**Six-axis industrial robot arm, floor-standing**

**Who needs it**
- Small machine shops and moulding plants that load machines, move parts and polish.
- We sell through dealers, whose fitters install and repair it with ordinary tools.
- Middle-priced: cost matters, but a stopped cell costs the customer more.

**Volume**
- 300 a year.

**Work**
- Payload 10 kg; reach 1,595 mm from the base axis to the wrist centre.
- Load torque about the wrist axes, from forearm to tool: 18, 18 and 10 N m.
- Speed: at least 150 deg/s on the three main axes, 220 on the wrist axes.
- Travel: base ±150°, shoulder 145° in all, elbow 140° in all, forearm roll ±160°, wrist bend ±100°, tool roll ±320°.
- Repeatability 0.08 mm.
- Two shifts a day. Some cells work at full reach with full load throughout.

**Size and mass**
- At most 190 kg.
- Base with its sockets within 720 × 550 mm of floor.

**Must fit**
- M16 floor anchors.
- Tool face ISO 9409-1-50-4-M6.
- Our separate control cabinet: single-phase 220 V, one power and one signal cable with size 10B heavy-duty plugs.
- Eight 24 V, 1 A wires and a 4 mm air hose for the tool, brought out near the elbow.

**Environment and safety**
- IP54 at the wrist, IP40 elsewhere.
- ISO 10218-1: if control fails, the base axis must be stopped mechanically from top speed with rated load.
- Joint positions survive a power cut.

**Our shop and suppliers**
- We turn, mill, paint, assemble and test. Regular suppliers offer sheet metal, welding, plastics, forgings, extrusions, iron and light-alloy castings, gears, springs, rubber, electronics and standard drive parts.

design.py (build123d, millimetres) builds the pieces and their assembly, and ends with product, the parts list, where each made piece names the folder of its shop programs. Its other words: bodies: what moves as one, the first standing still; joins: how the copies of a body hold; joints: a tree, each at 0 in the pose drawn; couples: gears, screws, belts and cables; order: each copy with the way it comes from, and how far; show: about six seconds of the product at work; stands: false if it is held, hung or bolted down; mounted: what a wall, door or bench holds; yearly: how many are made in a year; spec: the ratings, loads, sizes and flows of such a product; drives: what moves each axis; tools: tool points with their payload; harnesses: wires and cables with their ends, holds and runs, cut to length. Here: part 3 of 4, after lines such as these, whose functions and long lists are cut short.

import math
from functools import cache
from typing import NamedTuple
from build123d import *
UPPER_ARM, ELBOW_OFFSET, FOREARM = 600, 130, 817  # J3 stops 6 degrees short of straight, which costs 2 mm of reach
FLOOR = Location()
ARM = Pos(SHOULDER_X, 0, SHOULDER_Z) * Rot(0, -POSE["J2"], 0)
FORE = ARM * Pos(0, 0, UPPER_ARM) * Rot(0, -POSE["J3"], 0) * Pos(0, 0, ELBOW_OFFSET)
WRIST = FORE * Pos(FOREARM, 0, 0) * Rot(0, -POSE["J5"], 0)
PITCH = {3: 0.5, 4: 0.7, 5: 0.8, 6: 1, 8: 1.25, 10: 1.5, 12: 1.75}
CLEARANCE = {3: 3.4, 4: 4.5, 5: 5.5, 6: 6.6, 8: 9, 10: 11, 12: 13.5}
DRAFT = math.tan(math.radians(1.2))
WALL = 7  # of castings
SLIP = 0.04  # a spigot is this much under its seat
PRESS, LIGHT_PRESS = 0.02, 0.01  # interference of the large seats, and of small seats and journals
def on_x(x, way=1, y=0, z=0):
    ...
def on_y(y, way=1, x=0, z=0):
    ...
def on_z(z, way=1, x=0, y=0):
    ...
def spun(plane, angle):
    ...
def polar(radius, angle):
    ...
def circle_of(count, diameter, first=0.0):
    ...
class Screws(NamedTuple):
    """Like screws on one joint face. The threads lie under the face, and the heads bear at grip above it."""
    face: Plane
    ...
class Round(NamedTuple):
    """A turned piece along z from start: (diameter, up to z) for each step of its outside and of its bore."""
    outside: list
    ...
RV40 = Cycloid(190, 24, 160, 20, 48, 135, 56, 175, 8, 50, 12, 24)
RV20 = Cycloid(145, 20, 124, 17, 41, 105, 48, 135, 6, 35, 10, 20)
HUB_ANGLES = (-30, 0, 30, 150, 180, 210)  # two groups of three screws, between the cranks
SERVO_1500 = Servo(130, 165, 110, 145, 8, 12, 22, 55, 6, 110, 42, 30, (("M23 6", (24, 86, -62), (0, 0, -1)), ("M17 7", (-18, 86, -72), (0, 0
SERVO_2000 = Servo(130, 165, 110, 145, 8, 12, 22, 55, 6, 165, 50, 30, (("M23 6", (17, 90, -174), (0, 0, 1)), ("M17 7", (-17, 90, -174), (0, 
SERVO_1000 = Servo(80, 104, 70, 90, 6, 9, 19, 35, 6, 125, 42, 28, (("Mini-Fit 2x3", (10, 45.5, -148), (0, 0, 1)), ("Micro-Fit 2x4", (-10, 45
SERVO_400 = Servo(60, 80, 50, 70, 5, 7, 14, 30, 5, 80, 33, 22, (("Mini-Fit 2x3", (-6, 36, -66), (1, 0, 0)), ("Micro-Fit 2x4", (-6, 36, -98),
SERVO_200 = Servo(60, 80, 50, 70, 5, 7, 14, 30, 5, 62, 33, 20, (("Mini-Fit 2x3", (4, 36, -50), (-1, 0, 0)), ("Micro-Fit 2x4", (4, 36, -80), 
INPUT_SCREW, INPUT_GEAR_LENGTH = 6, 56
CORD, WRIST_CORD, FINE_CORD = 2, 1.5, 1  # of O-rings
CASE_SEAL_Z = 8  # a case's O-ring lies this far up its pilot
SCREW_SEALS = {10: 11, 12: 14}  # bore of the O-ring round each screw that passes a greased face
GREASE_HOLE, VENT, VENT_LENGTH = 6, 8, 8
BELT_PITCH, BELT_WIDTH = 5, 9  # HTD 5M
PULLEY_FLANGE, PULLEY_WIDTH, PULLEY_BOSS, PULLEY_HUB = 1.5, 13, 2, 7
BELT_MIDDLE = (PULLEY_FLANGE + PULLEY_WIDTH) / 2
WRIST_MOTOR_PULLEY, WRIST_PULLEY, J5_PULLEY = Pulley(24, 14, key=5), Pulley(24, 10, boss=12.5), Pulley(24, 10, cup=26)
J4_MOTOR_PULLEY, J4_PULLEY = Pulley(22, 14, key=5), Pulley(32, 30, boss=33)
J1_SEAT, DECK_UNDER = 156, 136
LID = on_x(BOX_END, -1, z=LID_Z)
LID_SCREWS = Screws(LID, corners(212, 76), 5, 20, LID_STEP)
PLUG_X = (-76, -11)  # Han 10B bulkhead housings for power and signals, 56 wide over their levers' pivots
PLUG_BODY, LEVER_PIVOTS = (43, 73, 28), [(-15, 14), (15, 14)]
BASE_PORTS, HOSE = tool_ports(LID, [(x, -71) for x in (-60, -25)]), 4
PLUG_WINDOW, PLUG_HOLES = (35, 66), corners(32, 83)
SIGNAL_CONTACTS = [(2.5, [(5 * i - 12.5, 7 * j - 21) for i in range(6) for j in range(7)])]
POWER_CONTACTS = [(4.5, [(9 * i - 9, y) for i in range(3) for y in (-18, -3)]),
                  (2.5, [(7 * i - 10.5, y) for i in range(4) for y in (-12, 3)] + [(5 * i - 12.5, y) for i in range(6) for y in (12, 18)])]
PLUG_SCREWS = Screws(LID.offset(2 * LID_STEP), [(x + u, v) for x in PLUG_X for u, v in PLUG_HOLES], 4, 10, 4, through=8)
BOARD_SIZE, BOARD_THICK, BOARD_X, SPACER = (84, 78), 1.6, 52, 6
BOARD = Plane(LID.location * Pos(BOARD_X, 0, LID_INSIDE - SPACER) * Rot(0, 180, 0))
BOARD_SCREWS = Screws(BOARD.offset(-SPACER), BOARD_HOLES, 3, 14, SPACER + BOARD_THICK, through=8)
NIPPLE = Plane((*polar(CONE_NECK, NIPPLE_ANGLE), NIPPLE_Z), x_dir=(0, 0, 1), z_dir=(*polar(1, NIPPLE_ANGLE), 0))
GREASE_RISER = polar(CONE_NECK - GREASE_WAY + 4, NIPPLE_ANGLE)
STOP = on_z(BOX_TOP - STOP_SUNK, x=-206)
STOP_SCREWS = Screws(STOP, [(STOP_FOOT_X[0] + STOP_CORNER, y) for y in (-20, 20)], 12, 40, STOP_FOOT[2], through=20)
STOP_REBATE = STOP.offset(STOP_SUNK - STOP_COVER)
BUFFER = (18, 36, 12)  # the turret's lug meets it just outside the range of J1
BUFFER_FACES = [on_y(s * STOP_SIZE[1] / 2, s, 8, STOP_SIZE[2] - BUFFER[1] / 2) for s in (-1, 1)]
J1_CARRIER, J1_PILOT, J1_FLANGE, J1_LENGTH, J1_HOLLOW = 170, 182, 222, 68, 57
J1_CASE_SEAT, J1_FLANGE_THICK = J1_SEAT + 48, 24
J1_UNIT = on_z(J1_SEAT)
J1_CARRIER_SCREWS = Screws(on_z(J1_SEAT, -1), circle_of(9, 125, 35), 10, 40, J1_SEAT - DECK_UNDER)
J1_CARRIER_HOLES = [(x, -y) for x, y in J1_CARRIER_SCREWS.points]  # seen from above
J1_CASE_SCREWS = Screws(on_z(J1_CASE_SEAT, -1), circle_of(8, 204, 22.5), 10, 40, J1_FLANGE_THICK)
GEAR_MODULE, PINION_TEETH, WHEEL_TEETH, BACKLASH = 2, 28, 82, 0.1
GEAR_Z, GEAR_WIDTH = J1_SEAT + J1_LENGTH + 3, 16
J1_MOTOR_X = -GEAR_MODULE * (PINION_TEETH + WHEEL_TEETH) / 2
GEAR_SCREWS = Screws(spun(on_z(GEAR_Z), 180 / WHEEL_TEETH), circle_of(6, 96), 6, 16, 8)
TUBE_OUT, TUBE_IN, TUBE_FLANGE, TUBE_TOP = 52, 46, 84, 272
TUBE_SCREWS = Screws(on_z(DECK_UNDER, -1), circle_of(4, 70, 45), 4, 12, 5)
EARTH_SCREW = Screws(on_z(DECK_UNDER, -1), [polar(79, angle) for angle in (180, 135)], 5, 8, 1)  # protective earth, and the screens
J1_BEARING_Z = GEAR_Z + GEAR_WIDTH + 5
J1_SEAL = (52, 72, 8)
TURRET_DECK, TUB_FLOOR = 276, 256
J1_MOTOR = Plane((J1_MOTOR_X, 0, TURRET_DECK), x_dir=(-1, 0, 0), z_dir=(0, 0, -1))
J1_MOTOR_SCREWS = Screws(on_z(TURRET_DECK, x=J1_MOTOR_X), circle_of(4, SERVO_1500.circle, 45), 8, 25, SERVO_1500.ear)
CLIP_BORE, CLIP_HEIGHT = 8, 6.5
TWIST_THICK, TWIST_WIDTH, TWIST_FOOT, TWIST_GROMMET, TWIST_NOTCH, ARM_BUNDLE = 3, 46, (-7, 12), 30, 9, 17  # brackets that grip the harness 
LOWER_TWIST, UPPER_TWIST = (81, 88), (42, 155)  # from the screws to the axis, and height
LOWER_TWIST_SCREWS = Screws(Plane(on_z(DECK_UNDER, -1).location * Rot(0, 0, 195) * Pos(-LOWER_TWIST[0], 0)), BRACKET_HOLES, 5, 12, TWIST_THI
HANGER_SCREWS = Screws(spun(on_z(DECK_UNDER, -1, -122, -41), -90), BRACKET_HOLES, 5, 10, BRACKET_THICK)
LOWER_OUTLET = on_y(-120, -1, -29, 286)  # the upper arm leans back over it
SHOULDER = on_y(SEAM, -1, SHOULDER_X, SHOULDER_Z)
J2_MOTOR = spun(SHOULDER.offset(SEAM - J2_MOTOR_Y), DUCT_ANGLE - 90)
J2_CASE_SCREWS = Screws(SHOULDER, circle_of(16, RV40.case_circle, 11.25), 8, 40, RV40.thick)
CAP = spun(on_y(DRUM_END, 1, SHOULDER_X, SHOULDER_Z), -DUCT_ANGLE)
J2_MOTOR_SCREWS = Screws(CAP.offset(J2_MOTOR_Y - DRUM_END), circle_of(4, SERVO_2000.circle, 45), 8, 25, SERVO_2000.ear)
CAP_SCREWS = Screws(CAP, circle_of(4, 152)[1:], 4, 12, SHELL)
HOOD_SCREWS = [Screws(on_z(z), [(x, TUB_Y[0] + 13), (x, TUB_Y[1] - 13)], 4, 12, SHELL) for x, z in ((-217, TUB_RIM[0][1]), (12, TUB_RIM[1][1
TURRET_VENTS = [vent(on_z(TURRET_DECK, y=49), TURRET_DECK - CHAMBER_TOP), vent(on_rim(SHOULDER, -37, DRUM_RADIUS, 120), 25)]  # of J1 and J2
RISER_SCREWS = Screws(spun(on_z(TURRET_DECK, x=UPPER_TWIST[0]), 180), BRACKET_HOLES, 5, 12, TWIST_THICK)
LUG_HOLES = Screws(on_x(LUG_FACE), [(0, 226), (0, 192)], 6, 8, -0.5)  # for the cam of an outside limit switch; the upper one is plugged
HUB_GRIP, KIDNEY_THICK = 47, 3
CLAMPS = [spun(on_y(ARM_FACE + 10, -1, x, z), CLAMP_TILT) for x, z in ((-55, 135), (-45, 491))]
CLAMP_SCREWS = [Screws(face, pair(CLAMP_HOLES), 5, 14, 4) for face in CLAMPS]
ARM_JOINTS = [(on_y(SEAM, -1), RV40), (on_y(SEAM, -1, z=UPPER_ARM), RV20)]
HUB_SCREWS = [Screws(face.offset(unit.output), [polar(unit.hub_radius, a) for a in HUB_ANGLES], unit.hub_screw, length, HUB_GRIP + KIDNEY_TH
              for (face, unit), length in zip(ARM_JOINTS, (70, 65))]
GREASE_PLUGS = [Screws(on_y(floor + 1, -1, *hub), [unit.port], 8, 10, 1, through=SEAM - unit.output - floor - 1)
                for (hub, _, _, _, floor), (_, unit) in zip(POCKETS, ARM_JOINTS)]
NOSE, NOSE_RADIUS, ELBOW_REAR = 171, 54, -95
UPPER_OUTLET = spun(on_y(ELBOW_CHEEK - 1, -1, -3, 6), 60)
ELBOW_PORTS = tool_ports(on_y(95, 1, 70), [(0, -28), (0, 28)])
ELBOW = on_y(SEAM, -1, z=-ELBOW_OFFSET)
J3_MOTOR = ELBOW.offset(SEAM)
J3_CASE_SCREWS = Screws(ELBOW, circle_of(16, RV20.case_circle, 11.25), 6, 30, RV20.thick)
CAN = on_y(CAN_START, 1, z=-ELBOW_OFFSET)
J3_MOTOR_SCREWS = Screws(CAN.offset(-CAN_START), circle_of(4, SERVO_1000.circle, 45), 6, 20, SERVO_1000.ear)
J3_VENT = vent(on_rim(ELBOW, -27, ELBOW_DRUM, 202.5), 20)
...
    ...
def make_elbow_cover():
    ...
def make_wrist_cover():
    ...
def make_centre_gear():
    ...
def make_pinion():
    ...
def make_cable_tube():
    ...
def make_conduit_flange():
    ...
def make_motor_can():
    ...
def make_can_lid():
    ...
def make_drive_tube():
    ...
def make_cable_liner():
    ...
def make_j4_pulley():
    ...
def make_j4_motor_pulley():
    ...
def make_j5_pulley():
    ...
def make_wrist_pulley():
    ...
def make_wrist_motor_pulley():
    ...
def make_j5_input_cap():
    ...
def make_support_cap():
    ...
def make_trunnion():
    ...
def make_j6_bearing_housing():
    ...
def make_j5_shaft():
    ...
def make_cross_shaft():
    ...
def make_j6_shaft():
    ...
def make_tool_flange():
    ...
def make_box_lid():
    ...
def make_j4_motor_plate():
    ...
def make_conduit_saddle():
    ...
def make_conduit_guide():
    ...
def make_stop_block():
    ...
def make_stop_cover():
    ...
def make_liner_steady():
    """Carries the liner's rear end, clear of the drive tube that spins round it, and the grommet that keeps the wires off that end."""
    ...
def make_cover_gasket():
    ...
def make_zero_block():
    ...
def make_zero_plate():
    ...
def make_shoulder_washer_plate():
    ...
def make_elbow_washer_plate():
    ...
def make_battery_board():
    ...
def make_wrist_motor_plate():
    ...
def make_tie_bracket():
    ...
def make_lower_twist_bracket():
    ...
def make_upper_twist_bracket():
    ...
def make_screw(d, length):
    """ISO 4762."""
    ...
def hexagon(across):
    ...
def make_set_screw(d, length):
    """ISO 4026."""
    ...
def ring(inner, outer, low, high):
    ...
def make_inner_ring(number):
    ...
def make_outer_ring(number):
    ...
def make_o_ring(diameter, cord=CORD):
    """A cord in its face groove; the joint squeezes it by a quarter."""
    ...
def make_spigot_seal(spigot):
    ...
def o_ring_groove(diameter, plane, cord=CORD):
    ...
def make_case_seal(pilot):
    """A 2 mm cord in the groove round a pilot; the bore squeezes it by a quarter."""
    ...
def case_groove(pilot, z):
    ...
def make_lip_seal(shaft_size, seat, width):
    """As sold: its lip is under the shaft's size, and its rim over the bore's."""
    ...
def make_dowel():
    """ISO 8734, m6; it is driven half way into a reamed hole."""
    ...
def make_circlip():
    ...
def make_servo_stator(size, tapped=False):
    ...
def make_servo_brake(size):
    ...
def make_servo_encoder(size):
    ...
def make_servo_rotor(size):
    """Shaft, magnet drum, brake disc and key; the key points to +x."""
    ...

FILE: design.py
def make_cycloid_case(unit):
    with BuildPart() as case:
        turn(Round([(unit.pilot - SLIP, 0), (unit.flange, unit.thick), (unit.pilot, unit.front)], [(unit.carrier + 0.1, 4), (unit.carrier - 11.9, 20), (unit.carrier + 0.1, unit.front)], -unit.back))
        rod(CLEARANCE[unit.case_screw], 0, unit.thick, mode=CUT, at=circle_of(16, unit.case_circle, 11.25))
        case_groove(unit.pilot, -CASE_SEAL_Z)
    return case.part


def make_cycloid_carrier(unit):
    with BuildPart() as carrier:
        turn(Round([(unit.carrier - SLIP, 3.95), (unit.carrier - 12, 20.05), (unit.carrier - SLIP, unit.output)], [(44, 0), (unit.gear + 0.2, unit.output)], 1 - unit.back))
        rod(unit.hub_screw, unit.output - 24, unit.output, mode=CUT, at=[polar(unit.hub_radius, a) for a in HUB_ANGLES])
        rod(GREASE_HOLE, -unit.back, unit.output, mode=CUT, at=[unit.port])
        o_ring_groove(unit.carrier - 8, on_z(unit.output))
    return carrier.part


def make_input_gear(unit, size, length=INPUT_GEAR_LENGTH):
    """The reducer's input gear, keyed on the motor's shaft; length runs from the shaft's end to the screw's head."""
    with BuildPart() as gear:
        turn(Round([(size.shaft + 16, size.reach + 8), (unit.gear, size.reach + length)], [(size.shaft, size.reach), (CLEARANCE[INPUT_SCREW], size.reach + length)], 9))
        block((0, keyway_depth(size.shaft, size.key)), about(size.key), (0, size.reach), CUT)
    return gear.part


def make_j1_case():
    seat = J1_CASE_SEAT - J1_SEAT
    with BuildPart() as case:
        turn(Round([(J1_PILOT, seat - J1_FLANGE_THICK), (J1_FLANGE, seat), (J1_PILOT - SLIP, J1_LENGTH - 6)], [(J1_CARRIER + 0.1, 26), (150.1, 44), (J1_CARRIER + 0.1, J1_LENGTH - 6)], 8))
        clear(J1_CASE_SCREWS.seen_from(J1_UNIT))
        case_groove(J1_PILOT, seat + CASE_SEAL_Z)
    return case.part


def make_j1_carrier():
    with BuildPart() as carrier:
        turn(Round([(J1_CARRIER - SLIP, 25.95), (150, 44.05), (J1_CARRIER, J1_LENGTH - 6)], [(J1_HOLLOW, 40), (76.1, J1_LENGTH - 6)]))
        rod(10, -24, 0, on_z(0, -1), CUT, J1_CARRIER_SCREWS.points)
        rod(GREASE_HOLE, 0, J1_LENGTH, mode=CUT, at=[GREASE_RISER])
        o_ring_groove(J1_CARRIER - 8, on_z(0, -1))
    return carrier.part


def make_j1_input_spool():
    with BuildPart() as spool:
        turn(Round([(76, -8), (108, 0), (80 - SLIP, 8), (70, J1_BEARING_Z - GEAR_Z), (65 + LIGHT_PRESS, J1_BEARING_Z + 10 - GEAR_Z)], [(J1_HOLLOW, J1_BEARING_Z + 10 - GEAR_Z)], J1_SEAT + 40.05 - GEAR_Z))
        rod(6, -8, 0, mode=CUT, at=GEAR_SCREWS.points)
    return spool.part


def make_j4_case():
    """Circular spline and inner race."""
    with BuildPart() as case:
        turn(Round([(J4_CASE - SLIP, 18.05), (J4_CASE + 4, 22.95), (J4_CASE, 25.9)], [(J4_SHAFT + 0.1, 4), (62.2, 16), (J4_SHAFT + 0.1, 25.9)]))
        rod(J4_CASE_SCREWS.d, 0, 10, mode=CUT, at=J4_CASE_SCREWS.points)
    return case.part


def make_j4_output():
    """Flexspline, outer race and end plate; the forearm's face is z = 0."""
    with BuildPart() as output:
        turn(Round([(J4_RING, 0)], [(J4_CASE + 0.1, -17), (J4_CASE + 4.1, -12), (J4_CASE + 0.1, -9), (LINER_OUT + 0.1, -3), (FOREARM_SPIGOT, 0)], -RING_WIDTH))
        rod(FOREARM_SCREWS.d, -14, 0, mode=CUT, at=FOREARM_SCREWS.points)
        pin_holes(Plane.XY, at=RING_DOWEL)
    return output.part


def make_j4_wave_generator():
    with BuildPart() as generator:
        turn(Round([(J4_SHAFT - 0.02, 5), (62, 15), (J4_SHAFT, 25)], [(J4_HOLLOW, 25)], -37))
        flat(J4_SHAFT, -37, -22)
    return generator.part


def make_j5_case():
    with BuildPart() as case:
        turn(Round([(56, J5_FACE + 4.5), (J5_PILOT - SLIP, WRIST_SEAT_Y), (J5_CASE, J5_BACK)],
                   [(J5_OUTPUT + 0.1, 41), (J5_OUTPUT + 6.1, 46), (J5_OUTPUT + 0.1, 55), (42.2, 66), (INPUT_PILOT, J5_BACK)], BODY_NEAR + 1, 0.3))
        seal_step(on_z(J5_BACK), INPUT_PILOT, cord=WRIST_CORD)
        clear(J5_CASE_SCREWS._replace(face=on_z(WRIST_SEAT_Y)))
    return case.part


def make_j5_output():
    with BuildPart() as output:
        turn(Round([(J5_OUTPUT - SLIP, 41.05), (J5_OUTPUT + 6, 45.95), (J5_OUTPUT, 55.4)], start=J5_FACE, edge=0.3))
        rod(5, J5_FACE, J5_FACE + 8, mode=CUT, at=J5_OUTPUT_SCREWS.points)
        o_ring_groove(J5_SEAL + FINE_CORD, on_z(J5_FACE, -1), FINE_CORD)
    return output.part


def make_j6_case():
    with BuildPart() as case:
        turn(Round([(J6_CASE, BODY_NOSE + J6_CASE_SCREWS.grip), (59.5, FLANGE_SEAT - 1)], [(INPUT_PILOT, 48), (J6_OUTPUT + 0.1, 51), (J6_OUTPUT + 4.1, 55), (J6_OUTPUT + 0.1, FLANGE_SEAT - 1)], J6_SEAT))
        seal_step(on_z(J6_SEAT, -1), INPUT_PILOT, cord=WRIST_CORD)
        clear(J6_CASE_SCREWS.seen_from(TOOL))
    return case.part


def make_j6_output():
    with BuildPart() as output:
        turn(Round([(J6_OUTPUT, 51.05), (J6_OUTPUT + 4, 54.95), (J6_OUTPUT, FLANGE_SEAT)], start=48.05))
        rod(20, FLANGE_SEAT - 4, FLANGE_SEAT, mode=CUT)
        rod(4, FLANGE_SEAT - 8, FLANGE_SEAT, mode=CUT, at=FLANGE_SCREWS.points)
        pin_holes(on_z(FLANGE_SEAT), at=FLANGE_DOWEL)
    return output.part


def make_wave_generator(size):
    """Its bore has a flat."""
    with BuildPart() as generator:
        turn(size)
        block((4 - FLAT + 0.02, 5), about(5), (size.start + 2, size.end - 2))
    return generator.part


def make_mitre_gear():
    """The pitch cone's apex is the origin; a gap and the set screw lie on +x."""
    pitch, root2 = MITRE_MODULE * MITRE_TEETH / 2, math.sqrt(2)
    teeth, tip, foot = MITRE_TEETH * root2, MITRE_MODULE / root2, 1.6 * MITRE_MODULE / root2
    side = [Vector(polar(r, 180 / teeth - a)) - (pitch * root2, 0) for r, a in flank(MITRE_MODULE, teeth, 2 * BACKLASH)]
    side = [Vector(-1.3 * MITRE_MODULE, 0.9 * side[0].Y), *side, side[-1] * 1.3 - side[-2] * 0.3]
    gap = [(p.X, p.Y) for p in side] + [(p.X, -p.Y) for p in side[::-1]]
    back = Plane((pitch, 0, pitch), x_dir=(1, 0, -1), z_dir=(1, 0, 1))
    with BuildPart() as gear:
        turned([(4, 0.72 * (pitch + foot)), (0.72 * (pitch - foot), 0.72 * (pitch + foot)), (0.72 * (pitch + tip), 0.72 * (pitch - tip)), (pitch + tip, pitch - tip),
                (pitch - foot, pitch + foot), (9, pitch + foot), (9, MITRE_BACK), (4, MITRE_BACK)])
        cutter = Solid.make_loft([Wire.make_polygon([back.from_local_coords(p) * k for p in gap]) for k in (0.65, 1.05)], ruled=True)
        add([Rot(0, 0, 360 * k / MITRE_TEETH) * cutter for k in range(MITRE_TEETH)], mode=CUT)
        rod(4, 0, 10, on_x(0, z=MITRE_SCREW_Z), CUT)
    return gear.part


def make_belt(driven, driver, distance):
    """From the driven pulley at the origin toward -x; the teeth are drawn on the free spans."""
    lean = math.degrees(math.asin((driven.radius - driver.radius) / distance))
    teeth = [Vector(-x, s * driven.radius).rotate(Axis.Z, s * lean) for s in (-1, 1) for x in range(3 * BELT_PITCH, int(distance) - 14, BELT_PITCH)]
    with BuildPart() as belt:
        prism(teardrop((0, 0), driven.radius + 1.7, (-distance, 0), driver.radius + 1.7), *about(BELT_WIDTH))
        prism(teardrop((0, 0), driven.radius, (-distance, 0), driver.radius), *about(BELT_WIDTH), mode=CUT)
        rod(3, *about(BELT_WIDTH), at=[(p.X, p.Y) for p in teeth])
    return belt.part


def make_plug_housing():
    """With its two locking levers, swung open."""
    width, length, height = PLUG_BODY
    with BuildPart() as housing:
        for y, z in LEVER_PIVOTS:
            grip = (math.copysign(53, y), z + 4)
            prism(teardrop((y, z), 7, grip, 4.5), *about(width + 6), TOOL)
            block(about(width + 2), sorted((0, math.copysign(49, y))), (0, height), CUT)
        rod(6, *about(56), TOOL, at=LEVER_PIVOTS)
        block(about(width), about(93), (0, PLUG_SCREWS.grip), radius=4)
        block(about(width), about(length), (0, height), radius=5)
        block(about(PLUG_WINDOW[0] - 1), about(PLUG_WINDOW[1] - 1), (0, height), CUT, radius=5)
        clear(PLUG_SCREWS._replace(face=Plane.XY, points=PLUG_HOLES))
    return housing.part


def make_plug_insert(contacts, pins=False):
    """The earth contacts stand proud at its ends, and mate first. The power insert has pins, so that the live cable ends in sockets."""
    with BuildPart() as insert:
        block(about(PLUG_WINDOW[0] - 1), about(PLUG_WINDOW[1] - 1), (-10, 24), radius=5)
        for y in about(60):
            block(about(10), about(2, y), (24, 28))
        if pins:
            block(about(31), about(50), (14, 24), CUT, radius=2)
        for diameter, points in contacts:
            rod(diameter, 14, 24, mode=ADD if pins else CUT, at=points)
    return insert.part


def make_tool_port(bore_size, depth):
    """A bulkhead socket or push-in fitting."""
    with BuildPart() as port:
        turn(Round([(BASE_PORTS.d, 0), (14, 14)], start=-BASE_PORTS.length))
        prism(hexagon(17), 0, 4)
        rod(bore_size, 14 - depth, 14, mode=CUT)
    return port.part


def make_grease_nipple():
    with BuildPart() as nipple:
        turned([(0, -7), (5, -7), (5, 0), (3.5, 0), (3.5, 12), (2.2, 14), (2.2, 16), (3.3, 18), (2.4, 21), (0, 21)])
        prism(hexagon(11), 0, 5)
    return nipple.part


def make_buffer():
    with BuildPart() as buffer:
        block(about(BUFFER[0]), about(BUFFER[1]), (0, BUFFER[2]), radius=2)
    return buffer.part


def make_pillar(length):
    with BuildPart() as pillar:
        prism(hexagon(7), 0, length)
        rod(4, -PILLARS.length, 0)
        rod(4, length - 10, length, mode=CUT)
    return pillar.part


def make_cable_clip():
    with BuildPart() as clip:
        block(about(14), about(14), (0, 2), radius=2)
        rod(CLIP_BORE + 3, -4, 4, on_x(0, z=CLIP_HEIGHT))
        rod(CLIP_BORE, -4, 4, on_x(0, z=CLIP_HEIGHT), CUT)
    return clip.part


def make_grommet(hole, length, bundle=WRIST_BUNDLE):
    """A split bush that grips a bundle; with none, a plug."""
    rim = (hole + RUBBER_PRESS) / 2
    with BuildPart() as grommet:
        turned([(bundle / 2, -length), (rim, -length), (rim, 0), (hole / 2 + 1.5, 0), (hole / 2 + 1.5, 2), (bundle / 2, 2)])
    return grommet.part


# ================================================================ where the pieces stand
J5_AXIS = FORE * Pos(FOREARM, 0, 0)
PINION_AT = spun(on_z(GEAR_Z - 1, x=J1_MOTOR_X), 180).location
MITRES_AT = [WRIST * FAR.location, WRIST * spun(TOOL, 180 / MITRE_TEETH).location]
MOTOR_PULLEYS_AT = [FORE * face.offset(y - PLATE_Y).location for face, y in zip(WRIST_MOTORS, (J5_PULLEY_Y, PULLEY_Y))]
J4_MOTOR_PULLEY_AT = FORE * J4_MOTOR.offset(ELBOW_REAR - J4_PULLEY_X).location
TURNED_OVER = Pos(0, 0, PULLEY_WIDTH) * Rot(180, 0, -90)
PULLEYS_AT = [place * Pos(0, 0, y) * TURNED_OVER for place, y in ((J5_AXIS * NEAR.location, J5_PULLEY_Y), (MITRES_AT[0], PULLEY_Y))]
J4_PULLEY_AT = FORE * spun(on_x(J4_PULLEY_X, -1), 180).location * TURNED_OVER
SMALL_BEARINGS_AT = [place * Pos(0, 0, z) for place, heights in zip((J5_AXIS * NEAR.location, MITRES_AT[1], MITRES_AT[0]), (J5_BEARINGS_Z, J6_BEARINGS_Z, CROSS_BEARINGS_Z)) for z in heights]
J4_BEARING_AT, THIN_BEARING_AT = FORE * J4_PLATE.offset(J4_PLATE_THICK - 7).location, MITRES_AT[0] * Pos(0, 0, SUPPORT_BEARING_Z)
DOWELS_AT = [FORE * FOREARM_SCREWS.face.location * Pos(RING_DOWEL), FORE * FORK_SCREWS.face.location * Pos(FORK_DOWEL), WRIST * FLANGE_SCREWS.face.location * Pos(FLANGE_DOWEL)]
TWIST_GROMMETS_AT = [screws.face.location * Pos(reach, 0, height) for screws, (reach, height) in ((LOWER_TWIST_SCREWS, LOWER_TWIST), (RISER_SCREWS, UPPER_TWIST))]
STEADY_GROMMET_AT = FORE * STEADY.offset(STEADY_BOSS[1]).location
SOCKETS_AT, FITTINGS_AT = zip(BASE_PORTS.heads(), ELBOW_PORTS.heads(FORE))
PLUGS_AT = [PLUG_SCREWS.face.location * Pos(x, 0) for x in PLUG_X]
SADDLES_AT = [ARM * face.location * NEAR.location.inverse() for face in CLAMPS]
CLIPS_AT = [Pos(35, 72, TUB_FLOOR), FORE * Pos(0, 50, SERVO_1000.square / 2 - ELBOW_OFFSET) * Rot(0, 0, 90), FORE * on_z(FORK_RADIUS - WALL, -1, CHEEK_START + 8, -22).location]
SEALED_SCREWS = [(FLOOR, J1_CARRIER_SCREWS), (ARM, HUB_SCREWS[0]), (ARM, HUB_SCREWS[1])]
SCREW_SEALS_AT = {d: [frame * place * Rot(180, 0, 0) for frame, screws in SEALED_SCREWS if screws.d == d for place in screws.places()] for d in SCREW_SEALS}
VENTS_AT = [*(plug.heads()[0] for plug in TURRET_VENTS), *J3_VENT.heads(FORE), *(plug.heads(WRIST)[0] for plug in BODY_VENTS)]

ZERO_MARKS = [(FLOOR, TURRET_ZERO), (ARM, ARM_ZEROS[0]), (ARM, ARM_ZEROS[1]), (FORE, ELBOW_ZERO), (FLOOR, BASE_ZERO)]


def input_screw(motor, size):
    return Screws(motor.offset(size.reach), [(0, 0)], INPUT_SCREW, 70, INPUT_GEAR_LENGTH)


def grub(place, radius, length, z):
    """A set screw on the +y side of a hub, with its tip at that radius."""
    return place * on_y(radius + length, 1, z=z).location


# Socket screws are of class 12.9. They and the set screws go in with medium thread-locker, but for the earth screws and those that bear on plastics.
FASTENERS = {
    "Lid screw": [(FLOOR, LID_SCREWS)],
    "Plug screw": [(FLOOR, PLUG_SCREWS)],
    "Board screw": [(FLOOR, BOARD_SCREWS)],
    "Earth screw": [(FLOOR, EARTH_SCREW)],
    "Stop screw": [(FLOOR, STOP_SCREWS)],
    "Cable tube screw": [(FLOOR, TUBE_SCREWS)],
    "Bracket screw": [(FLOOR, HANGER_SCREWS)],
    "Twist bracket screw": [(FLOOR, LOWER_TWIST_SCREWS), (FLOOR, RISER_SCREWS)],
    "J1 reducer screw": [(FLOOR, J1_CARRIER_SCREWS), (FLOOR, J1_CASE_SCREWS)],
    "Gear screw": [(FLOOR, GEAR_SCREWS)],
    "Large motor screw": [(FLOOR, J1_MOTOR_SCREWS), (FLOOR, J2_MOTOR_SCREWS)],
    "Input gear screw": [(FLOOR, input_screw(J2_MOTOR, SERVO_2000)), (FORE, input_screw(J3_MOTOR, SERVO_1000))],
    "J2 case screw": [(FLOOR, J2_CASE_SCREWS)],
    "Hood screw": [(FLOOR, screws) for screws in (*HOOD_SCREWS, CAP_SCREWS)],
    "Outlet screw": list(zip((FLOOR, FORE), OUTLET_SCREWS)),
    "Shoulder hub screw": [(ARM, HUB_SCREWS[0])],
    "Elbow hub screw": [(ARM, HUB_SCREWS[1])],
    "Saddle screw": [(ARM, screws) for screws in CLAMP_SCREWS],
    "Zero screw": [(FLOOR, TURRET_ZERO), (FORE, ELBOW_ZERO), (FLOOR, BASE_ZERO)],
    "Hub zero screw": [(ARM, mark) for mark in ARM_ZEROS],
    "J3 case screw": [(FORE, J3_CASE_SCREWS)],
    "J3 motor screw": [(FORE, J3_MOTOR_SCREWS)],
    "Can screw": [(FORE, CAN_SCREWS)],
    "Can lid screw": [(FORE, CAN_LID_SCREWS)],
    "J4 case screw": [(FORE, J4_CASE_SCREWS)],
    "J4 plate screw": [(FORE, J4_PLATE_SCREWS)],
    "Elbow cover screw": [(FORE, ELBOW_COVER_SCREWS)],
    "Small motor screw": [(FORE, screws) for screws in (J4_MOTOR_SCREWS, *WRIST_MOTOR_SCREWS)],
    "Forearm screw": [(FORE, FOREARM_SCREWS)],
    "Fork screw": [(FORE, FORK_SCREWS)],
    "Plate screw": [(FORE, screws) for screws in PLATE_SCREWS],
    "Wrist cover screw": [(FORE, screws) for screws in COVER_SCREWS],
    "J5 case screw": [(FORE, J5_CASE_SCREWS)],
    "Support screw": [(FORE, SUPPORT_SCREWS)],
    "J5 output screw": [(WRIST, J5_OUTPUT_SCREWS)],
    "Trunnion screw": [(WRIST, TRUNNION_SCREWS)],
    "J6 case screw": [(WRIST, J6_CASE_SCREWS)],
    "Flange screw": [(WRIST, FLANGE_SCREWS)],
}


def fitted(name):
    return [place * make_screw(screws.d, screws.length) for frame, screws in FASTENERS[name] for place in screws.heads(frame)]


def copies(piece, places):
    return [place * piece for place in places]


if __name__ == "__main__":
    zero_block = make_zero_block()
    assembly = Compound(children=[
        FLOOR * make_base(),  # Base-1
        LID.location * make_box_lid(),  # Box lid-1
        PLUGS_AT[0] * make_plug_housing(),  # Power housing-1
        PLUGS_AT[0] * make_plug_insert(POWER_CONTACTS, pins=True),  # Power insert-1
        PLUGS_AT[1] * make_plug_housing(),  # Plug housing-1
        PLUGS_AT[1] * make_plug_insert(SIGNAL_CONTACTS),  # Plug insert-1
        *copies(make_tool_port(9, 9), SOCKETS_AT),  # Tool socket
        *copies(make_tool_port(HOSE, 14 + BASE_PORTS.length), FITTINGS_AT),  # Air fitting
        BOARD.location * make_battery_board(),  # Battery board-1
        *copies(ring(3.2, 6, 0, SPACER), BOARD_SCREWS.places()),  # Board spacer
        *copies(ring(5.3, 10, 0, 1), EARTH_SCREW.places()),  # Earth lock washer
        NIPPLE.location * make_grease_nipple(),  # Grease nipple-1
        STOP.location * make_stop_block(),  # Stop block-1
        STOP_REBATE.location * make_stop_cover(),  # Stop cover-1
        *copies(make_buffer(), [STOP.location * face.location for face in BUFFER_FACES]),  # Buffer
        Pos(0, 0, DECK_UNDER) * make_cable_tube(),  # Cable tube-1
        HANGER_SCREWS.face.location * make_tie_bracket(),  # Tie bracket-1
        LOWER_TWIST_SCREWS.face.location * make_lower_twist_bracket(),  # Lower twist bracket-1
        RISER_SCREWS.face.location * make_upper_twist_bracket(),  # Upper twist bracket-1
        *copies(make_grommet(TWIST_GROMMET, TWIST_THICK + 1, ARM_BUNDLE), TWIST_GROMMETS_AT),  # Twist grommet
        J1_UNIT.location * make_j1_carrier(),  # J1 carrier-1
        J1_UNIT.location * make_j1_case(),  # J1 case-1
        GEAR_SCREWS.face.location * make_j1_input_spool(),  # J1 input spool-1
        on_z(J1_SEAT, -1).location * make_o_ring(J1_CARRIER - 8),  # J1 face seal-1
        Pos(0, 0, J1_CASE_SEAT + CASE_SEAL_Z) * make_case_seal(J1_PILOT),  # J1 case seal-1
        SHOULDER.offset(-CASE_SEAL_Z).location * make_case_seal(RV40.pilot),  # J2 case seal-1
        FORE * ELBOW.offset(-CASE_SEAL_Z).location * make_case_seal(RV20.pilot),  # J3 case seal-1
        TUBE_SCREWS.face.location * make_o_ring(TUBE_OUT + 2),  # Tube seal-1
        *copies(make_o_ring(SERVO_1500.pilot + 2), [J1_MOTOR_SCREWS.face.location, J2_MOTOR_SCREWS.face.location]),  # Large motor seal
        FORE * J3_MOTOR_SCREWS.face.location * make_o_ring(SERVO_1000.pilot + 2),  # J3 motor seal-1
        *copies(make_o_ring(SCREW_SEALS[10] + 2), SCREW_SEALS_AT[10]),  # Small hole seal
        *copies(make_o_ring(SCREW_SEALS[12] + 2), SCREW_SEALS_AT[12]),  # Large hole seal
        *copies(make_set_screw(VENT, VENT_LENGTH), VENTS_AT),  # Vent plug
        GEAR_SCREWS.face.location * make_centre_gear(),  # Centre gear-1
        Pos(0, 0, J1_BEARING_Z) * make_inner_ring("6813"),  # Gear bearing inner-1
        Pos(0, 0, J1_BEARING_Z) * make_outer_ring("6813"),  # Gear bearing outer-1
        Pos(0, 0, J1_BEARING_Z + 14) * make_lip_seal(*J1_SEAL),  # Lip seal-1
        PINION_AT * make_pinion(),  # Pinion-1
        grub(PINION_AT, SERVO_1500.shaft / 2, 8, PINION_SCREW_Z) * make_set_screw(6, 8),  # Pinion set screw-1
        J1_MOTOR.location * make_servo_stator(SERVO_1500),  # J1 stator-1
        J1_MOTOR.location * make_servo_rotor(SERVO_1500),  # J1 rotor-1
        J1_MOTOR.location * make_servo_brake(SERVO_1500),  # J1 brake-1
        J1_MOTOR.location * make_servo_encoder(SERVO_1500),  # J1 encoder-1
        FLOOR * make_turret(),  # Turret-1
        LUG_HOLES.heads()[0] * make_set_screw(LUG_HOLES.d, LUG_HOLES.length),  # Lug plug-1
        FLOOR * make_motor_hood(),  # Motor hood-1
        CAP.location * make_shoulder_cap(),  # Shoulder cap-1
        *copies(make_conduit_flange(), [LOWER_OUTLET.location, FORE * UPPER_OUTLET.location]),  # Conduit flange
        J2_MOTOR.location * make_servo_stator(SERVO_2000),  # J2 stator-1
        J2_MOTOR.location * make_servo_rotor(SERVO_2000),  # J2 rotor-1
        J2_MOTOR.location * make_servo_brake(SERVO_2000),  # J2 brake-1
        J2_MOTOR.location * make_servo_encoder(SERVO_2000),  # J2 encoder-1
        J2_MOTOR.location * make_input_gear(RV40, SERVO_2000),  # J2 input gear-1
        SHOULDER.location * make_cycloid_case(RV40),  # J2 case-1
        ARM * ARM_JOINTS[0][0].location * make_cycloid_carrier(RV40),  # J2 carrier-1
        ARM * HUB_SCREWS[0].face.location * make_o_ring(RV40.carrier - 8),  # J2 face seal-1
        ARM * make_upper_arm(),  # Upper arm-1
        *copies(make_shoulder_washer_plate(), [ARM * spun(HUB_SCREWS[0].face, a).offset(HUB_GRIP).location for a in (0, 180)]),  # Shoulder washer plate
        *copies(make_elbow_washer_plate(), [ARM * spun(HUB_SCREWS[1].face, a).offset(HUB_GRIP).location for a in (0, 180)]),  # Elbow washer plate
        *copies(make_screw(8, 10), [plug.heads(ARM)[0] for plug in GREASE_PLUGS]),  # Grease plug
        *copies(ring(8.2, 13.9, 0, 1), [ARM * plug.places()[0] for plug in GREASE_PLUGS]),  # Copper washer
        SADDLES_AT[0] * make_conduit_saddle(),  # Conduit saddle-1
        SADDLES_AT[1] * make_conduit_guide(),  # Conduit guide-1
        *copies(zero_block, [frame * mark.face.location for frame, mark in ZERO_MARKS[:4]]),  # Zero block
        BASE_ZERO.face.location * zero_block,  # Base zero block-1
        *copies(make_zero_plate(), [frame * mark.face.offset(ZERO_BLOCK[2]).location for frame, mark in ZERO_MARKS]),  # Zero plate
        ARM * ARM_JOINTS[1][0].location * make_cycloid_carrier(RV20),  # J3 carrier-1
        ARM * HUB_SCREWS[1].face.location * make_o_ring(RV20.carrier - 8),  # J3 face seal-1
        FORE * ELBOW.location * make_cycloid_case(RV20),  # J3 case-1
        FORE * J3_MOTOR.location * make_input_gear(RV20, SERVO_1000),  # J3 input gear-1
        FORE * J3_MOTOR.location * make_servo_stator(SERVO_1000),  # J3 stator-1
        FORE * J3_MOTOR.location * make_servo_rotor(SERVO_1000),  # J3 rotor-1
        FORE * J3_MOTOR.location * make_servo_brake(SERVO_1000),  # J3 brake-1
        FORE * J3_MOTOR.location * make_servo_encoder(SERVO_1000),  # J3 encoder-1
        FORE * make_elbow_housing(),  # Elbow housing-1
        FORE * make_elbow_cover(),  # Elbow cover-1
        FORE * CAN.location * make_motor_can(),  # Motor can-1
        FORE * CAN_LID_SCREWS.face.location * make_can_lid(),  # Can lid-1
        FORE * J4_PLATE.location * make_j4_motor_plate(),  # J4 motor plate-1
        *copies(make_pillar(PILLAR_LENGTHS[0]), PILLARS.heads(FORE)),  # Pillar
        FORE * STEADY.location * make_liner_steady(),  # Liner steady-1
        STEADY_GROMMET_AT * make_grommet(STEADY_BORE, 6),  # Steady grommet-1
        *copies(make_pillar(PILLAR_LENGTHS[1]), [FORE * place for place in PILLARS.places(PILLAR_LENGTHS[0] + STEADY_THICK)]),  # Cover pillar
        FORE * PILLARS.face.location * Pos(PLATE_GROMMET) * make_grommet(PLATE_GROMMET_SIZE, J4_PLATE_THICK),  # Plate grommet-1
        FORE * J4_MOTOR.location * make_servo_stator(SERVO_400, tapped=True),  # J4 stator-1
        FORE * J4_MOTOR.location * make_servo_rotor(SERVO_400),  # J4 rotor-1
        FORE * J4_MOTOR.location * make_servo_brake(SERVO_400),  # J4 brake-1
        FORE * J4_MOTOR.location * make_servo_encoder(SERVO_400),  # J4 encoder-1
        J4_MOTOR_PULLEY_AT * make_j4_motor_pulley(),  # J4 motor pulley-1
        J4_PULLEY_AT * make_j4_pulley(),  # J4 pulley-1
        FORE * on_x(J4_PULLEY_X - PULLEY_WIDTH / 2, -1).location * make_belt(J4_PULLEY, J4_MOTOR_PULLEY, J4_MOTOR_Y),  # J4 belt-1
        FORE * TOOL.location * make_drive_tube(),  # Drive tube-1
        grub(FORE * spun(TOOL, -90).location, J4_SHAFT / 2 - FLAT, 6, DRIVE_SCREW_X) * make_set_screw(5, 6),  # Drive set screw-1
        FORE * J4_UNIT.location * make_j4_case(),  # J4 case-1
        FORE * FOREARM_SCREWS.face.location * make_j4_output(),  # J4 output-1
        FORE * J4_UNIT.location * make_j4_wave_generator(),  # J4 wave generator-1
        *copies(make_dowel(), DOWELS_AT),  # Dowel
        FORE * TOOL.location * make_cable_liner(),  # Cable liner-1
        FORE * TOOL.location * make_forearm_tube(),  # Forearm tube-1
        FORE * on_x(FOREARM_TUBE.end).location * make_grommet(FORK_GROMMET_SIZE, 12),  # Fork grommet-1
        FORE * make_wrist_fork(),  # Wrist fork-1
        FORE * ROOT_SEAT.face.location * make_spigot_seal(FORK_SPIGOT),  # Fork seal-1
        FORE * on_x(GAP_START + 60 * DRAFT).location * make_grommet(FORK_HATCH, 10, 0),  # Hatch plug-1
        *copies(ring(3.2, SLEEVE, 0, COVER_SCREWS[0].grip), [FORE * place for screws in COVER_SCREWS for place in screws.places()]),  # Cover sleeve
        *copies(make_cover_gasket(), [FORE * screws.face.location for screws in COVER_SCREWS]),  # Cover gasket
        *copies(make_wrist_cover(), [FORE * screws.face.offset(GASKET_FITTED).location for screws in COVER_SCREWS]),  # Wrist cover
        *copies(make_wrist_motor_plate(), [FORE * face.location for face in WRIST_MOTORS]),  # Wrist motor plate
        *copies(make_servo_stator(SERVO_200), [FORE * face.location for face in WRIST_MOTORS]),  # Wrist stator
        *copies(make_servo_rotor(SERVO_200), [FORE * face.location for face in WRIST_MOTORS]),  # Wrist rotor
        *copies(make_servo_brake(SERVO_200), [FORE * face.location for face in WRIST_MOTORS]),  # Wrist brake
        *copies(make_servo_encoder(SERVO_200), [FORE * face.location for face in WRIST_MOTORS]),  # Wrist encoder
        *copies(make_wrist_motor_pulley(), MOTOR_PULLEYS_AT),  # Wrist motor pulley
        PULLEYS_AT[0] * make_j5_pulley(),  # J5 pulley-1
        PULLEYS_AT[1] * make_wrist_pulley(),  # Wrist pulley-1
        *copies(make_set_screw(4, 5), [grub(J4_MOTOR_PULLEY_AT, 7, 5, BELT_MIDDLE), grub(J4_PULLEY_AT, J4_PULLEY.bore / 2 - FLAT, 5, BELT_MIDDLE),
                                       *(grub(place, 7, 5, BELT_MIDDLE) for place in MOTOR_PULLEYS_AT),
                                       *(grub(place, 5 - FLAT, 5, size.screw_seat[1]) for place, size in zip(PULLEYS_AT, (J5_PULLEY, WRIST_PULLEY))),
                                       *(grub(place * Rot(0, 0, -90), 4 - FLAT, 5, MITRE_SCREW_Z) for place in MITRES_AT)]),  # Set screw
        J5_AXIS * NEAR.offset(J5_PULLEY_Y + PULLEY_WIDTH / 2).location * make_belt(J5_PULLEY, WRIST_MOTOR_PULLEY, FOREARM - J5_MOTOR_X),  # J5 belt-1
        J5_AXIS * FAR.offset(PULLEY_Y + PULLEY_WIDTH / 2).location * make_belt(WRIST_PULLEY, WRIST_MOTOR_PULLEY, FOREARM - J6_MOTOR_X),  # J6 belt-1
        J5_AXIS * NEAR.location * make_j5_case(),  # J5 case-1
        WRIST * NEAR.location * make_j5_output(),  # J5 output-1
        J5_AXIS * NEAR.location * make_wave_generator(J5_GENERATOR),  # J5 wave generator-1
        J5_AXIS * NEAR.location * make_j5_input_cap(),  # J5 input cap-1
        J5_AXIS * NEAR.location * make_j5_shaft(),  # J5 shaft-1
        J5_AXIS * NEAR.offset(J5_BACK).location * make_lip_seal(*J5_SHAFT_SEAL),  # J5 shaft seal-1
        SMALL_BEARINGS_AT[0] * ring(16, 18.9, SMALL_WIDTH, J5_BEARINGS_Z[1] - J5_BEARINGS_Z[0]),  # Bearing spacer-1
        SMALL_BEARINGS_AT[1] * ring(10.1, 12.5, SMALL_WIDTH, J5_PULLEY_Y + PULLEY_WIDTH - J5_BEARINGS_Z[1]),  # Pulley spacer-1
        *copies(make_spigot_seal(INPUT_PILOT), [J5_AXIS * NEAR.offset(J5_BACK).location, WRIST * on_x(J6_SEAT, -1).location]),  # Input seal
        WRIST * J5_OUTPUT_SCREWS.face.location * make_o_ring(J5_SEAL + FINE_CORD, FINE_CORD),  # J5 face seal-1
        WRIST * BODY_SEATS[0].face.location * make_spigot_seal(BODY_BORE),  # Trunnion seal-1
        WRIST * BODY_SEATS[2].face.location * make_spigot_seal(NOSE_BORE),  # Nose seal-1
        MITRES_AT[0] * Pos(0, 0, TRUNNION.end - CROSS_SHAFT_SEAL[2]) * make_lip_seal(*CROSS_SHAFT_SEAL),  # Cross shaft seal-1
        J5_AXIS * FAR.location * make_support_cap(),  # Support cap-1
        *copies(make_inner_ring("6800"), SMALL_BEARINGS_AT),  # Small bearing inner
        *copies(make_outer_ring("6800"), SMALL_BEARINGS_AT),  # Small bearing outer
        J4_BEARING_AT * make_inner_ring("6806"),  # Drive bearing inner-1
        J4_BEARING_AT * make_outer_ring("6806"),  # Drive bearing outer-1
        THIN_BEARING_AT * make_inner_ring("6805"),  # Thin bearing inner-1
        THIN_BEARING_AT * make_outer_ring("6805"),  # Thin bearing outer-1
        *copies(make_circlip(), SMALL_BEARINGS_AT[0:3:2]),  # Circlip
        WRIST * make_wrist_body(),  # Wrist body-1
        MITRES_AT[0] * make_trunnion(),  # Trunnion-1
        MITRES_AT[0] * make_cross_shaft(),  # Cross shaft-1
        *copies(make_mitre_gear(), MITRES_AT),  # Mitre gear
        MITRES_AT[1] * make_j6_shaft(),  # J6 shaft-1
        WRIST * TOOL.location * make_j6_bearing_housing(),  # J6 bearing housing-1
        MITRES_AT[1] * make_wave_generator(J6_GENERATOR),  # J6 wave generator-1
        WRIST * TOOL.location * make_j6_case(),  # J6 case-1
        WRIST * TOOL.location * make_j6_output(),  # J6 output-1
        WRIST * TOOL.location * make_tool_flange(),  # Tool flange-1
        *copies(make_cable_clip(), CLIPS_AT),  # Cable clip
        *fitted("Lid screw"),  # Lid screw
        *fitted("Plug screw"),  # Plug screw
        *fitted("Board screw"),  # Board screw
        *fitted("Earth screw"),  # Earth screw
        *fitted("Stop screw"),  # Stop screw
        *fitted("Cable tube screw"),  # Cable tube screw
        *fitted("Bracket screw"),  # Bracket screw
        *fitted("Twist bracket screw"),  # Twist bracket screw
        *fitted("J1 reducer screw"),  # J1 reducer screw
        *fitted("Gear screw"),  # Gear screw
        *fitted("Large motor screw"),  # Large motor screw
        *fitted("Input gear screw"),  # Input gear screw
        *fitted("J2 case screw"),  # J2 case screw
        *fitted("Hood screw"),  # Hood screw
        *fitted("Outlet screw"),  # Outlet screw
        *fitted("Shoulder hub screw"),  # Shoulder hub screw
        *fitted("Elbow hub screw"),  # Elbow hub screw
        *fitted("Saddle screw"),  # Saddle screw
        *fitted("Zero screw"),  # Zero screw
        *fitted("Hub zero screw"),  # Hub zero screw
        *fitted("J3 case screw"),  # J3 case screw
        *fitted("J3 motor screw"),  # J3 motor screw
        *fitted("Can screw"),  # Can screw
        *fitted("Can lid screw"),  # Can lid screw
        *fitted("J4 case screw"),  # J4 case screw
        *fitted("J4 plate screw"),  # J4 plate screw
        *fitted("Elbow cover screw"),  # Elbow cover screw
        *fitted("Small motor screw"),  # Small motor screw
        *fitted("Forearm screw"),  # Forearm screw
        *fitted("Fork screw"),  # Fork screw
        *fitted("Plate screw"),  # Plate screw
        *fitted("Wrist cover screw"),  # Wrist cover screw
        *fitted("J5 case screw"),  # J5 case screw
        *fitted("Support screw"),  # Support screw
        *fitted("J5 output screw"),  # J5 output screw
        *fitted("Trunnion screw"),  # Trunnion screw
        *fitted("J6 case screw"),  # J6 case screw
        *fitted("Flange screw"),  # Flange screw
    ])


# ================================================================ bill of pieces
RED, BLACK = "#d2141e paint", "#202020 paint"

A356, BAR, C45, SHEET, GEAR_STEEL = "aluminium A356", "aluminium 6061-T6", "steel C45", "mild steel S235", "case-hardening steel 16MnCr5"
MADE = {
    "Base": ("cast iron", BLACK), "Turret": (A356, RED), "Upper arm": (A356, RED), "Elbow housing": (A356, RED), "Forearm tube": (A356, RED),
    "Wrist fork": (A356, RED), "Wrist body": (A356, RED), "Motor can": (BAR, RED), "Zero block": ("aluminium 5052-H32", RED),
    **dict.fromkeys(("Motor hood", "Shoulder cap", "Elbow cover", "Wrist cover"), ("ABS", "#242424 plastic")),
    **dict.fromkeys(("Box lid", "Can lid", "Conduit flange", "J6 bearing housing"), (BAR, BLACK)),
    **dict.fromkeys(("J4 pulley", "J4 motor pulley", "J5 pulley", "Wrist pulley", "Wrist motor pulley", "J4 motor plate", "Conduit saddle", "Conduit guide", "J5 input cap", "Support cap"), (BAR, "aluminium")),
    **dict.fromkeys(("Centre gear", "Pinion"), (GEAR_STEEL, "steel")),
    **dict.fromkeys(("Cable tube", "Drive tube", "J5 shaft", "Cross shaft", "J6 shaft"), (C45, "steel")),
    "Trunnion": (C45, RED), "Tool flange": (C45, "blackened steel"), "Stop block": ("structural steel S355", "blackened steel"), "Cable liner": ("stainless steel 304", "stainless steel"),
    **dict.fromkeys(("Shoulder washer plate", "Elbow washer plate"), (C45, "blackened steel")), "Zero plate": (SHEET, "blackened steel"),
    **dict.fromkeys(("Wrist motor plate", "Tie bracket", "Lower twist bracket", "Upper twist bracket"), (SHEET, "zinc steel")),
    "Battery board": ("FR4", "green plastic"), "Liner steady": ("acetal (POM)", "white plastic"), "Cover gasket": ("foam", "black rubber"),
    "Stop cover": ("rubber NBR", "black rubber"),
}


def female(d, points, top, depth):
    return [{"male": False, "d": d, "pitch": PITCH[d], "from": [x, y, top], "to": [x, y, top - depth]} for x, y in points]


def male(d, length, fine=0):
    return [{"male": True, "d": d, "pitch": fine or PITCH[d], "from": [0, 0, 0], "to": [0, 0, -length]}]


def bought(name, grams, finish="steel", material="steel", threads=()):
    return {"bought": name, "grams": grams, "finish": finish, "material": material, **({"threads": threads} if threads else {})}


def servo(prefix, size, rating, grams, tapped=False):
    name = f"AC servo motor 220 V {rating} 3000 rpm (4000 at most), with shaft seal, 24 V brake and absolute encoder" + ", flange tapped to order" * tapped
    ears = female(size.screw, circle_of(4, size.circle, 45), 0, size.ear) if tapped else ()
    return {f"{prefix} stator": bought(name, round(0.6 * grams), "black paint", threads=ears),
            f"{prefix} rotor": bought(name, round(0.22 * grams), threads=female(size.end_thread[0], [(0, 0)], size.reach, size.end_thread[1])),
            f"{prefix} brake": bought(name, round(0.15 * grams), "dark grey paint"),
            f"{prefix} encoder": bought(name, round(0.03 * grams), "black plastic", "PA6")}


def cycloid(joint, unit, name, grams):
    hub = female(unit.hub_screw, [polar(unit.hub_radius, a) for a in HUB_ANGLES], unit.output, 24)
    return {f"{joint} case": bought(name, grams[0]), f"{joint} carrier": bought(name, grams[1], threads=hub), f"{joint} input gear": bought(name, grams[2])}


# The reducers come with their main bearings and output seals; their teeth, cranks and rollers are left undrawn
J1_REDUCER = "hollow cycloidal reducer size 50C, 32.54:1, 490 N m"
J4_REDUCER = "hollow strain wave reducer size 25, 50:1, 51 N m, with crossed-roller bearing for 258 N m of tilt, outer race tapped to order"
J5_REDUCER = "cup strain wave reducer size 17, 80:1, 22 N m, with crossed-roller bearing and solid wave generator"
J6_REDUCER = "flat strain wave reducer size 20, 50:1, 17 N m, with crossed-roller bearing"
CONNECTOR = "heavy-duty bulkhead connector with two levers, size 10B, 42 poles 250 V 10 A + PE"
POWER_CONNECTOR = "modular heavy-duty bulkhead connector with two levers, size 10B, male: 6 poles 400 V 40 A, 20 poles 250 V 10 A + leading PE"
RUBBER = ("black rubber", "rubber NBR")
BRIGHT = ("Shoulder hub screw", "Elbow hub screw", "Zero screw", "Hub zero screw", "Outlet screw", "Earth screw")
BOUGHT = {
    **{name: {"bought": f"ISO4762 M{groups[0][1].d}x{groups[0][1].length}", "finish": "zinc steel" if name in BRIGHT else "blackened steel"} for name, groups in FASTENERS.items()},
    "Grease plug": {"bought": "ISO4762 M8x10", "finish": "zinc steel"}, "Earth lock washer": bought("serrated lock washer DIN 6798 A 5.3", 0.4, "zinc steel"),
    "Set screw": {"bought": "ISO4026 M4x5"}, "Drive set screw": {"bought": "ISO4026 M5x6"}, "Pinion set screw": {"bought": "ISO4026 M6x8"}, "Lug plug": {"bought": "ISO4026 M6x8"},
    **{f"{name} bearing {part}": {"bought": f"BEARING {number}"} for name, number in (("Small", 6800), ("Thin", 6805)) for part in ("inner", "outer")},
    "Gear bearing inner": bought("ball bearing 6813, 65 x 85 x 10", 50), "Gear bearing outer": bought("ball bearing 6813, 65 x 85 x 10", 80),
    "Drive bearing inner": bought("ball bearing 6806-2RS, 30 x 42 x 7", 10), "Drive bearing outer": bought("ball bearing 6806-2RS, 30 x 42 x 7", 15),
    **servo("J1", SERVO_1500, "1.5 kW 4.8 N m", 8000), **servo("J2", SERVO_2000, "2 kW 6.4 N m", 11000), **servo("J3", SERVO_1000, "1 kW 3.2 N m", 4000),
    **servo("J4", SERVO_400, "400 W 1.27 N m", 1700, tapped=True), **servo("Wrist", SERVO_200, "200 W 0.64 N m", 1300),
    "J1 case": bought(J1_REDUCER, 5000), "J1 carrier": bought(J1_REDUCER, 9600, threads=female(10, J1_CARRIER_HOLES, 0, -24)),
    "J1 input spool": bought(J1_REDUCER, 1000, threads=female(6, GEAR_SCREWS.points, 0, 8)),
    **cycloid("J2", RV40, "cycloidal reducer size 40E, 105:1, 412 N m at 15 rpm, 1029 N m to start and stop", (3700, 5600, 450)),
    **cycloid("J3", RV20, "cycloidal reducer size 20E, 81:1, 167 N m at 15 rpm, 412 N m to start and stop", (1800, 2900, 280)),
    "J4 case": bought(J4_REDUCER, 780, threads=female(4, J4_CASE_SCREWS.points, 0, -10)), "J4 wave generator": bought(J4_REDUCER, 420),
    "J4 output": bought(J4_REDUCER, 900, "blackened steel", threads=female(5, FOREARM_SCREWS.points, 0, 14)),
    "J5 case": bought(J5_REDUCER, 440, "blackened steel"), "J5 output": bought(J5_REDUCER, 170, threads=female(5, J5_OUTPUT_SCREWS.points, J5_FACE, -8)), "J5 wave generator": bought(J5_REDUCER, 70),
    "J6 case": bought(J6_REDUCER, 360, "blackened steel"), "J6 output": bought(J6_REDUCER, 210, "blackened steel", threads=female(4, FLANGE_SCREWS.points, FLANGE_SEAT, 8)),
    "J6 wave generator": bought(J6_REDUCER, 80),
    "Mitre gear": bought("hardened mitre gear, module 1.25, 20 teeth, bore 8", 16, threads=[{"male": False, "d": 4, "pitch": PITCH[4], "from": [9, 0, MITRE_SCREW_Z], "to": [3.5, 0, MITRE_SCREW_Z]}]),
    **{f"{joint} belt": bought(f"toothed belt HTD {length}-5M-9", length // 28, "black rubber", "rubber CR") for joint, length in (("J4", 240), ("J5", 425), ("J6", 570))},
    **{f"{joint} face seal": bought(f"O-ring {size - 10} x 2, NBR", 2, *RUBBER) for joint, size in (("J1", J1_CARRIER), ("J2", RV40.carrier), ("J3", RV20.carrier))},
    **{name: bought(f"O-ring {size} x 2, NBR", round(size / 80, 1), *RUBBER) for name, size in (
        ("J1 case seal", J1_PILOT - 4), ("J2 case seal", RV40.pilot - 4), ("J3 case seal", RV20.pilot - 4), ("Tube seal", TUBE_OUT), ("Large motor seal", SERVO_1500.pilot),
        ("J3 motor seal", SERVO_1000.pilot), ("Small hole seal", SCREW_SEALS[10]), ("Large hole seal", SCREW_SEALS[12]))},
    "Vent plug": bought("taper plug DIN 906 M8x1", 2, "zinc steel", threads=male(VENT, VENT_LENGTH, 1)),
    "Copper washer": bought("copper washer DIN 7603 A 8 x 14 x 1", 0.9, "copper", "copper"),
    **{name: bought(f"O-ring {size} x {WRIST_CORD}, NBR", 0.3, *RUBBER) for name, size in (
        ("Fork seal", FORK_SPIGOT), ("Input seal", INPUT_PILOT), ("Trunnion seal", BODY_BORE), ("Nose seal", NOSE_BORE))},
    "J5 face seal": bought(f"O-ring {J5_SEAL} x {FINE_CORD}, NBR", 0.1, *RUBBER),
    **{name: bought("rotary shaft seal {} x {} x {}, NBR".format(*size), grams, *RUBBER) for name, size, grams in (
        ("Lip seal", J1_SEAL, 25), ("J5 shaft seal", J5_SHAFT_SEAL, 1.5), ("Cross shaft seal", CROSS_SHAFT_SEAL, 1.2))},
    "Plate grommet": bought("split cable grommet 20", 3, *RUBBER), "Fork grommet": bought("split cable grommet 38", 16, *RUBBER),
    "Steady grommet": bought("split cable grommet 24", 4, *RUBBER), "Twist grommet": bought("split cable grommet 30", 4, *RUBBER),
    "Hatch plug": bought(f"rubber closing plug {FORK_HATCH}", 45, *RUBBER),
    "Circlip": {**bought("lugless snap ring for bores SB 19, 1.75 x 1", 0.7, "blackened steel", "spring steel"), "flexible": True},
    "Bearing spacer": bought("spacer ring 16 x 19 x 4", 2.5), "Pulley spacer": bought("spacer ring 10 x 12.5 x 2", 0.7),
    "Cover sleeve": bought("compression limiter 4.5 x 3.2 x 4.4", 0.3, "zinc steel"), "Dowel": bought("dowel pin ISO 8734 4 m6 x 12", 1.2),
    "Tool socket": bought("panel socket M12, 8 poles, 30 V 2 A, with M12x1 thread", 20, "nickel", "brass", male(BASE_PORTS.d, BASE_PORTS.length, 1)),
    "Air fitting": bought(f"push-in bulkhead union for {HOSE} mm hose, M12x1", 18, "nickel", "brass", male(BASE_PORTS.d, BASE_PORTS.length, 1)),
    "Power housing": bought(POWER_CONNECTOR, 120, "grey paint", "aluminium"), "Power insert": bought(POWER_CONNECTOR, 110, "grey plastic", "PC"),
    "Plug housing": bought(CONNECTOR, 120, "grey paint", "aluminium"), "Plug insert": bought(CONNECTOR, 70, "grey plastic", "PC"),
    "Cable clip": bought(f"heat-stabilised nylon cable clip for bonding, {CLIP_BORE} mm, 125 C", 0.8, "white plastic", "PA6"),
    "Board spacer": bought("nylon spacer 6 x 3.2 x 6", 0.2, "white plastic", "PA6"),
    "Grease nipple": bought("grease nipple DIN 71412 A M10x1", 11, "zinc steel", threads=male(10, 7, 1)),
    "Buffer": bought("polyurethane buffer pad 18 x 36 x 12, 90 Shore A", 9, "#4a3a1c plastic", "TPU"),
    **{name: bought(f"hexagon spacer M4 x {length}, male and female", round(0.3 * length), "zinc steel", threads=male(4, PILLARS.length) + female(4, [(0, 0)], length, 10))
       for name, length in zip(("Pillar", "Cover pillar"), PILLAR_LENGTHS)},
}


# ================================================================ bodies, joints and drives
def named(text):
    """Copies from a list of names; a name without a number is the first copy."""
    return [name if "-" in name or name[0] == "@" else f"{name}-1" for name in text.split(", ")]


def screws_of(name, *groups):
    """The copies of a screw in the given groups, or in all."""
    owners = [k for k, (_, screws) in enumerate(FASTENERS[name]) for _ in screws.points]
    return [f"{name}-{n + 1}" for n, k in enumerate(owners) if not groups or k in groups]


def several(name, last, first=1):
    return ", ".join(f"{name}-{n}" for n in range(first, last + 1))


def body(pieces, *screws):
    return named(pieces) + [copy for entry in screws for copy in screws_of(*([entry] if isinstance(entry, str) else entry))]


BASE_SEALS, ARM_SEALS = several("Small hole seal", 9), several("Small hole seal", 15, 10) + ", " + several("Large hole seal", 6)
COVER_SLEEVES = [several("Cover sleeve", (k + 1) * len(COVER_POINTS), k * len(COVER_POINTS) + 1) for k in range(2)]
BODIES = {
    "base": ["Base-1"],
    "turret": body("Turret, J1 case, Gear bearing outer, Lip seal, J1 stator, J1 brake, J1 encoder, J2 stator, J2 brake, J2 encoder, J2 case, Motor hood, Shoulder cap, "
                   "Conduit flange, Cable clip, Upper twist bracket, Twist grommet-2, Lug plug, Zero block, Zero plate, "
                   "J1 case seal, J2 case seal, Large motor seal, Large motor seal-2, Vent plug, Vent plug-2",
                   ("J1 reducer screw", 1), ("Twist bracket screw", 1), "Large motor screw", "J2 case screw", "Hood screw", ("Outlet screw", 0), ("Zero screw", 0)),
    "upper arm": body("Upper arm, J2 carrier, J3 carrier, J2 face seal, J3 face seal, Shoulder washer plate, Shoulder washer plate-2, Elbow washer plate, Elbow washer plate-2, "
                      "Grease plug, Grease plug-2, Copper washer, Copper washer-2, Conduit saddle, Conduit guide, Zero block-2, Zero block-3, Zero plate-2, Zero plate-3, " + ARM_SEALS,
                      "Shoulder hub screw", "Elbow hub screw", "Saddle screw", "Hub zero screw"),
    "elbow": body("Elbow housing, Elbow cover, Motor can, Can lid, J3 case, J3 stator, J3 brake, J3 encoder, J4 case, J4 stator, J4 brake, J4 encoder, J4 motor plate, J4 belt, "
                  "Pillar, Pillar-2, Pillar-3, Liner steady, Cover pillar, Cover pillar-2, Cover pillar-3, J3 case seal, J3 motor seal, Vent plug-3, "
                  "Plate grommet, Steady grommet, Tool socket-2, Air fitting-2, Cable clip-2, Drive bearing outer, Conduit flange-2, Zero block-4, Zero plate-4",
                  "J3 case screw", "J3 motor screw", "Can screw", "Can lid screw", "J4 case screw", "J4 plate screw", "Elbow cover screw",
                  ("Small motor screw", 0), ("Outlet screw", 1), ("Zero screw", 1)),
    "forearm": body("Forearm tube, Wrist fork, J4 output, Cable liner, Fork grommet, Cable clip-3, Wrist cover, Wrist cover-2, Wrist motor plate, Wrist motor plate-2, "
                    "Wrist stator, Wrist stator-2, Wrist brake, Wrist brake-2, Wrist encoder, Wrist encoder-2, J5 belt, J6 belt, J5 case, J5 input cap, Support cap, Circlip, "
                    "Small bearing outer, Small bearing outer-2, Small bearing outer-6, Thin bearing outer, Cover gasket, Cover gasket-2, "
                    "Dowel, Dowel-2, Fork seal, Hatch plug, Input seal, J5 shaft seal, Bearing spacer, " + ", ".join(COVER_SLEEVES),
                    "Forearm screw", "Fork screw", "Plate screw", "Wrist cover screw", "J5 case screw", "Support screw", ("Small motor screw", 1, 2)),
    "wrist": body("Wrist body, J5 output, Trunnion, Thin bearing inner, J6 bearing housing, J6 case, Circlip-2, Small bearing outer-3, Small bearing outer-4, Small bearing outer-5, "
                  "J5 face seal, Trunnion seal, Nose seal, Input seal-2, Cross shaft seal, Vent plug-4, Vent plug-5",
                  "J5 output screw", "Trunnion screw", "J6 case screw"),
    "flange": body("Tool flange, J6 output, Dowel-3", "Flange screw"),
    "J1 input": body("J1 input spool, Centre gear, Gear bearing inner", "Gear screw"),
    "J1 motor": body("J1 rotor, Pinion, Pinion set screw"),
    "J2 motor": body("J2 rotor, J2 input gear, Input gear screw"),
    "J3 motor": body("J3 rotor, J3 input gear, Input gear screw-2"),
    "J4 input": body("J4 wave generator, Drive tube, Drive set screw, J4 pulley, Set screw-2, Drive bearing inner"),
    "J4 motor": body("J4 rotor, J4 motor pulley, Set screw"),
    "J5 input": body("J5 wave generator, J5 shaft, J5 pulley, Pulley spacer, Set screw-5, Small bearing inner, Small bearing inner-2"),
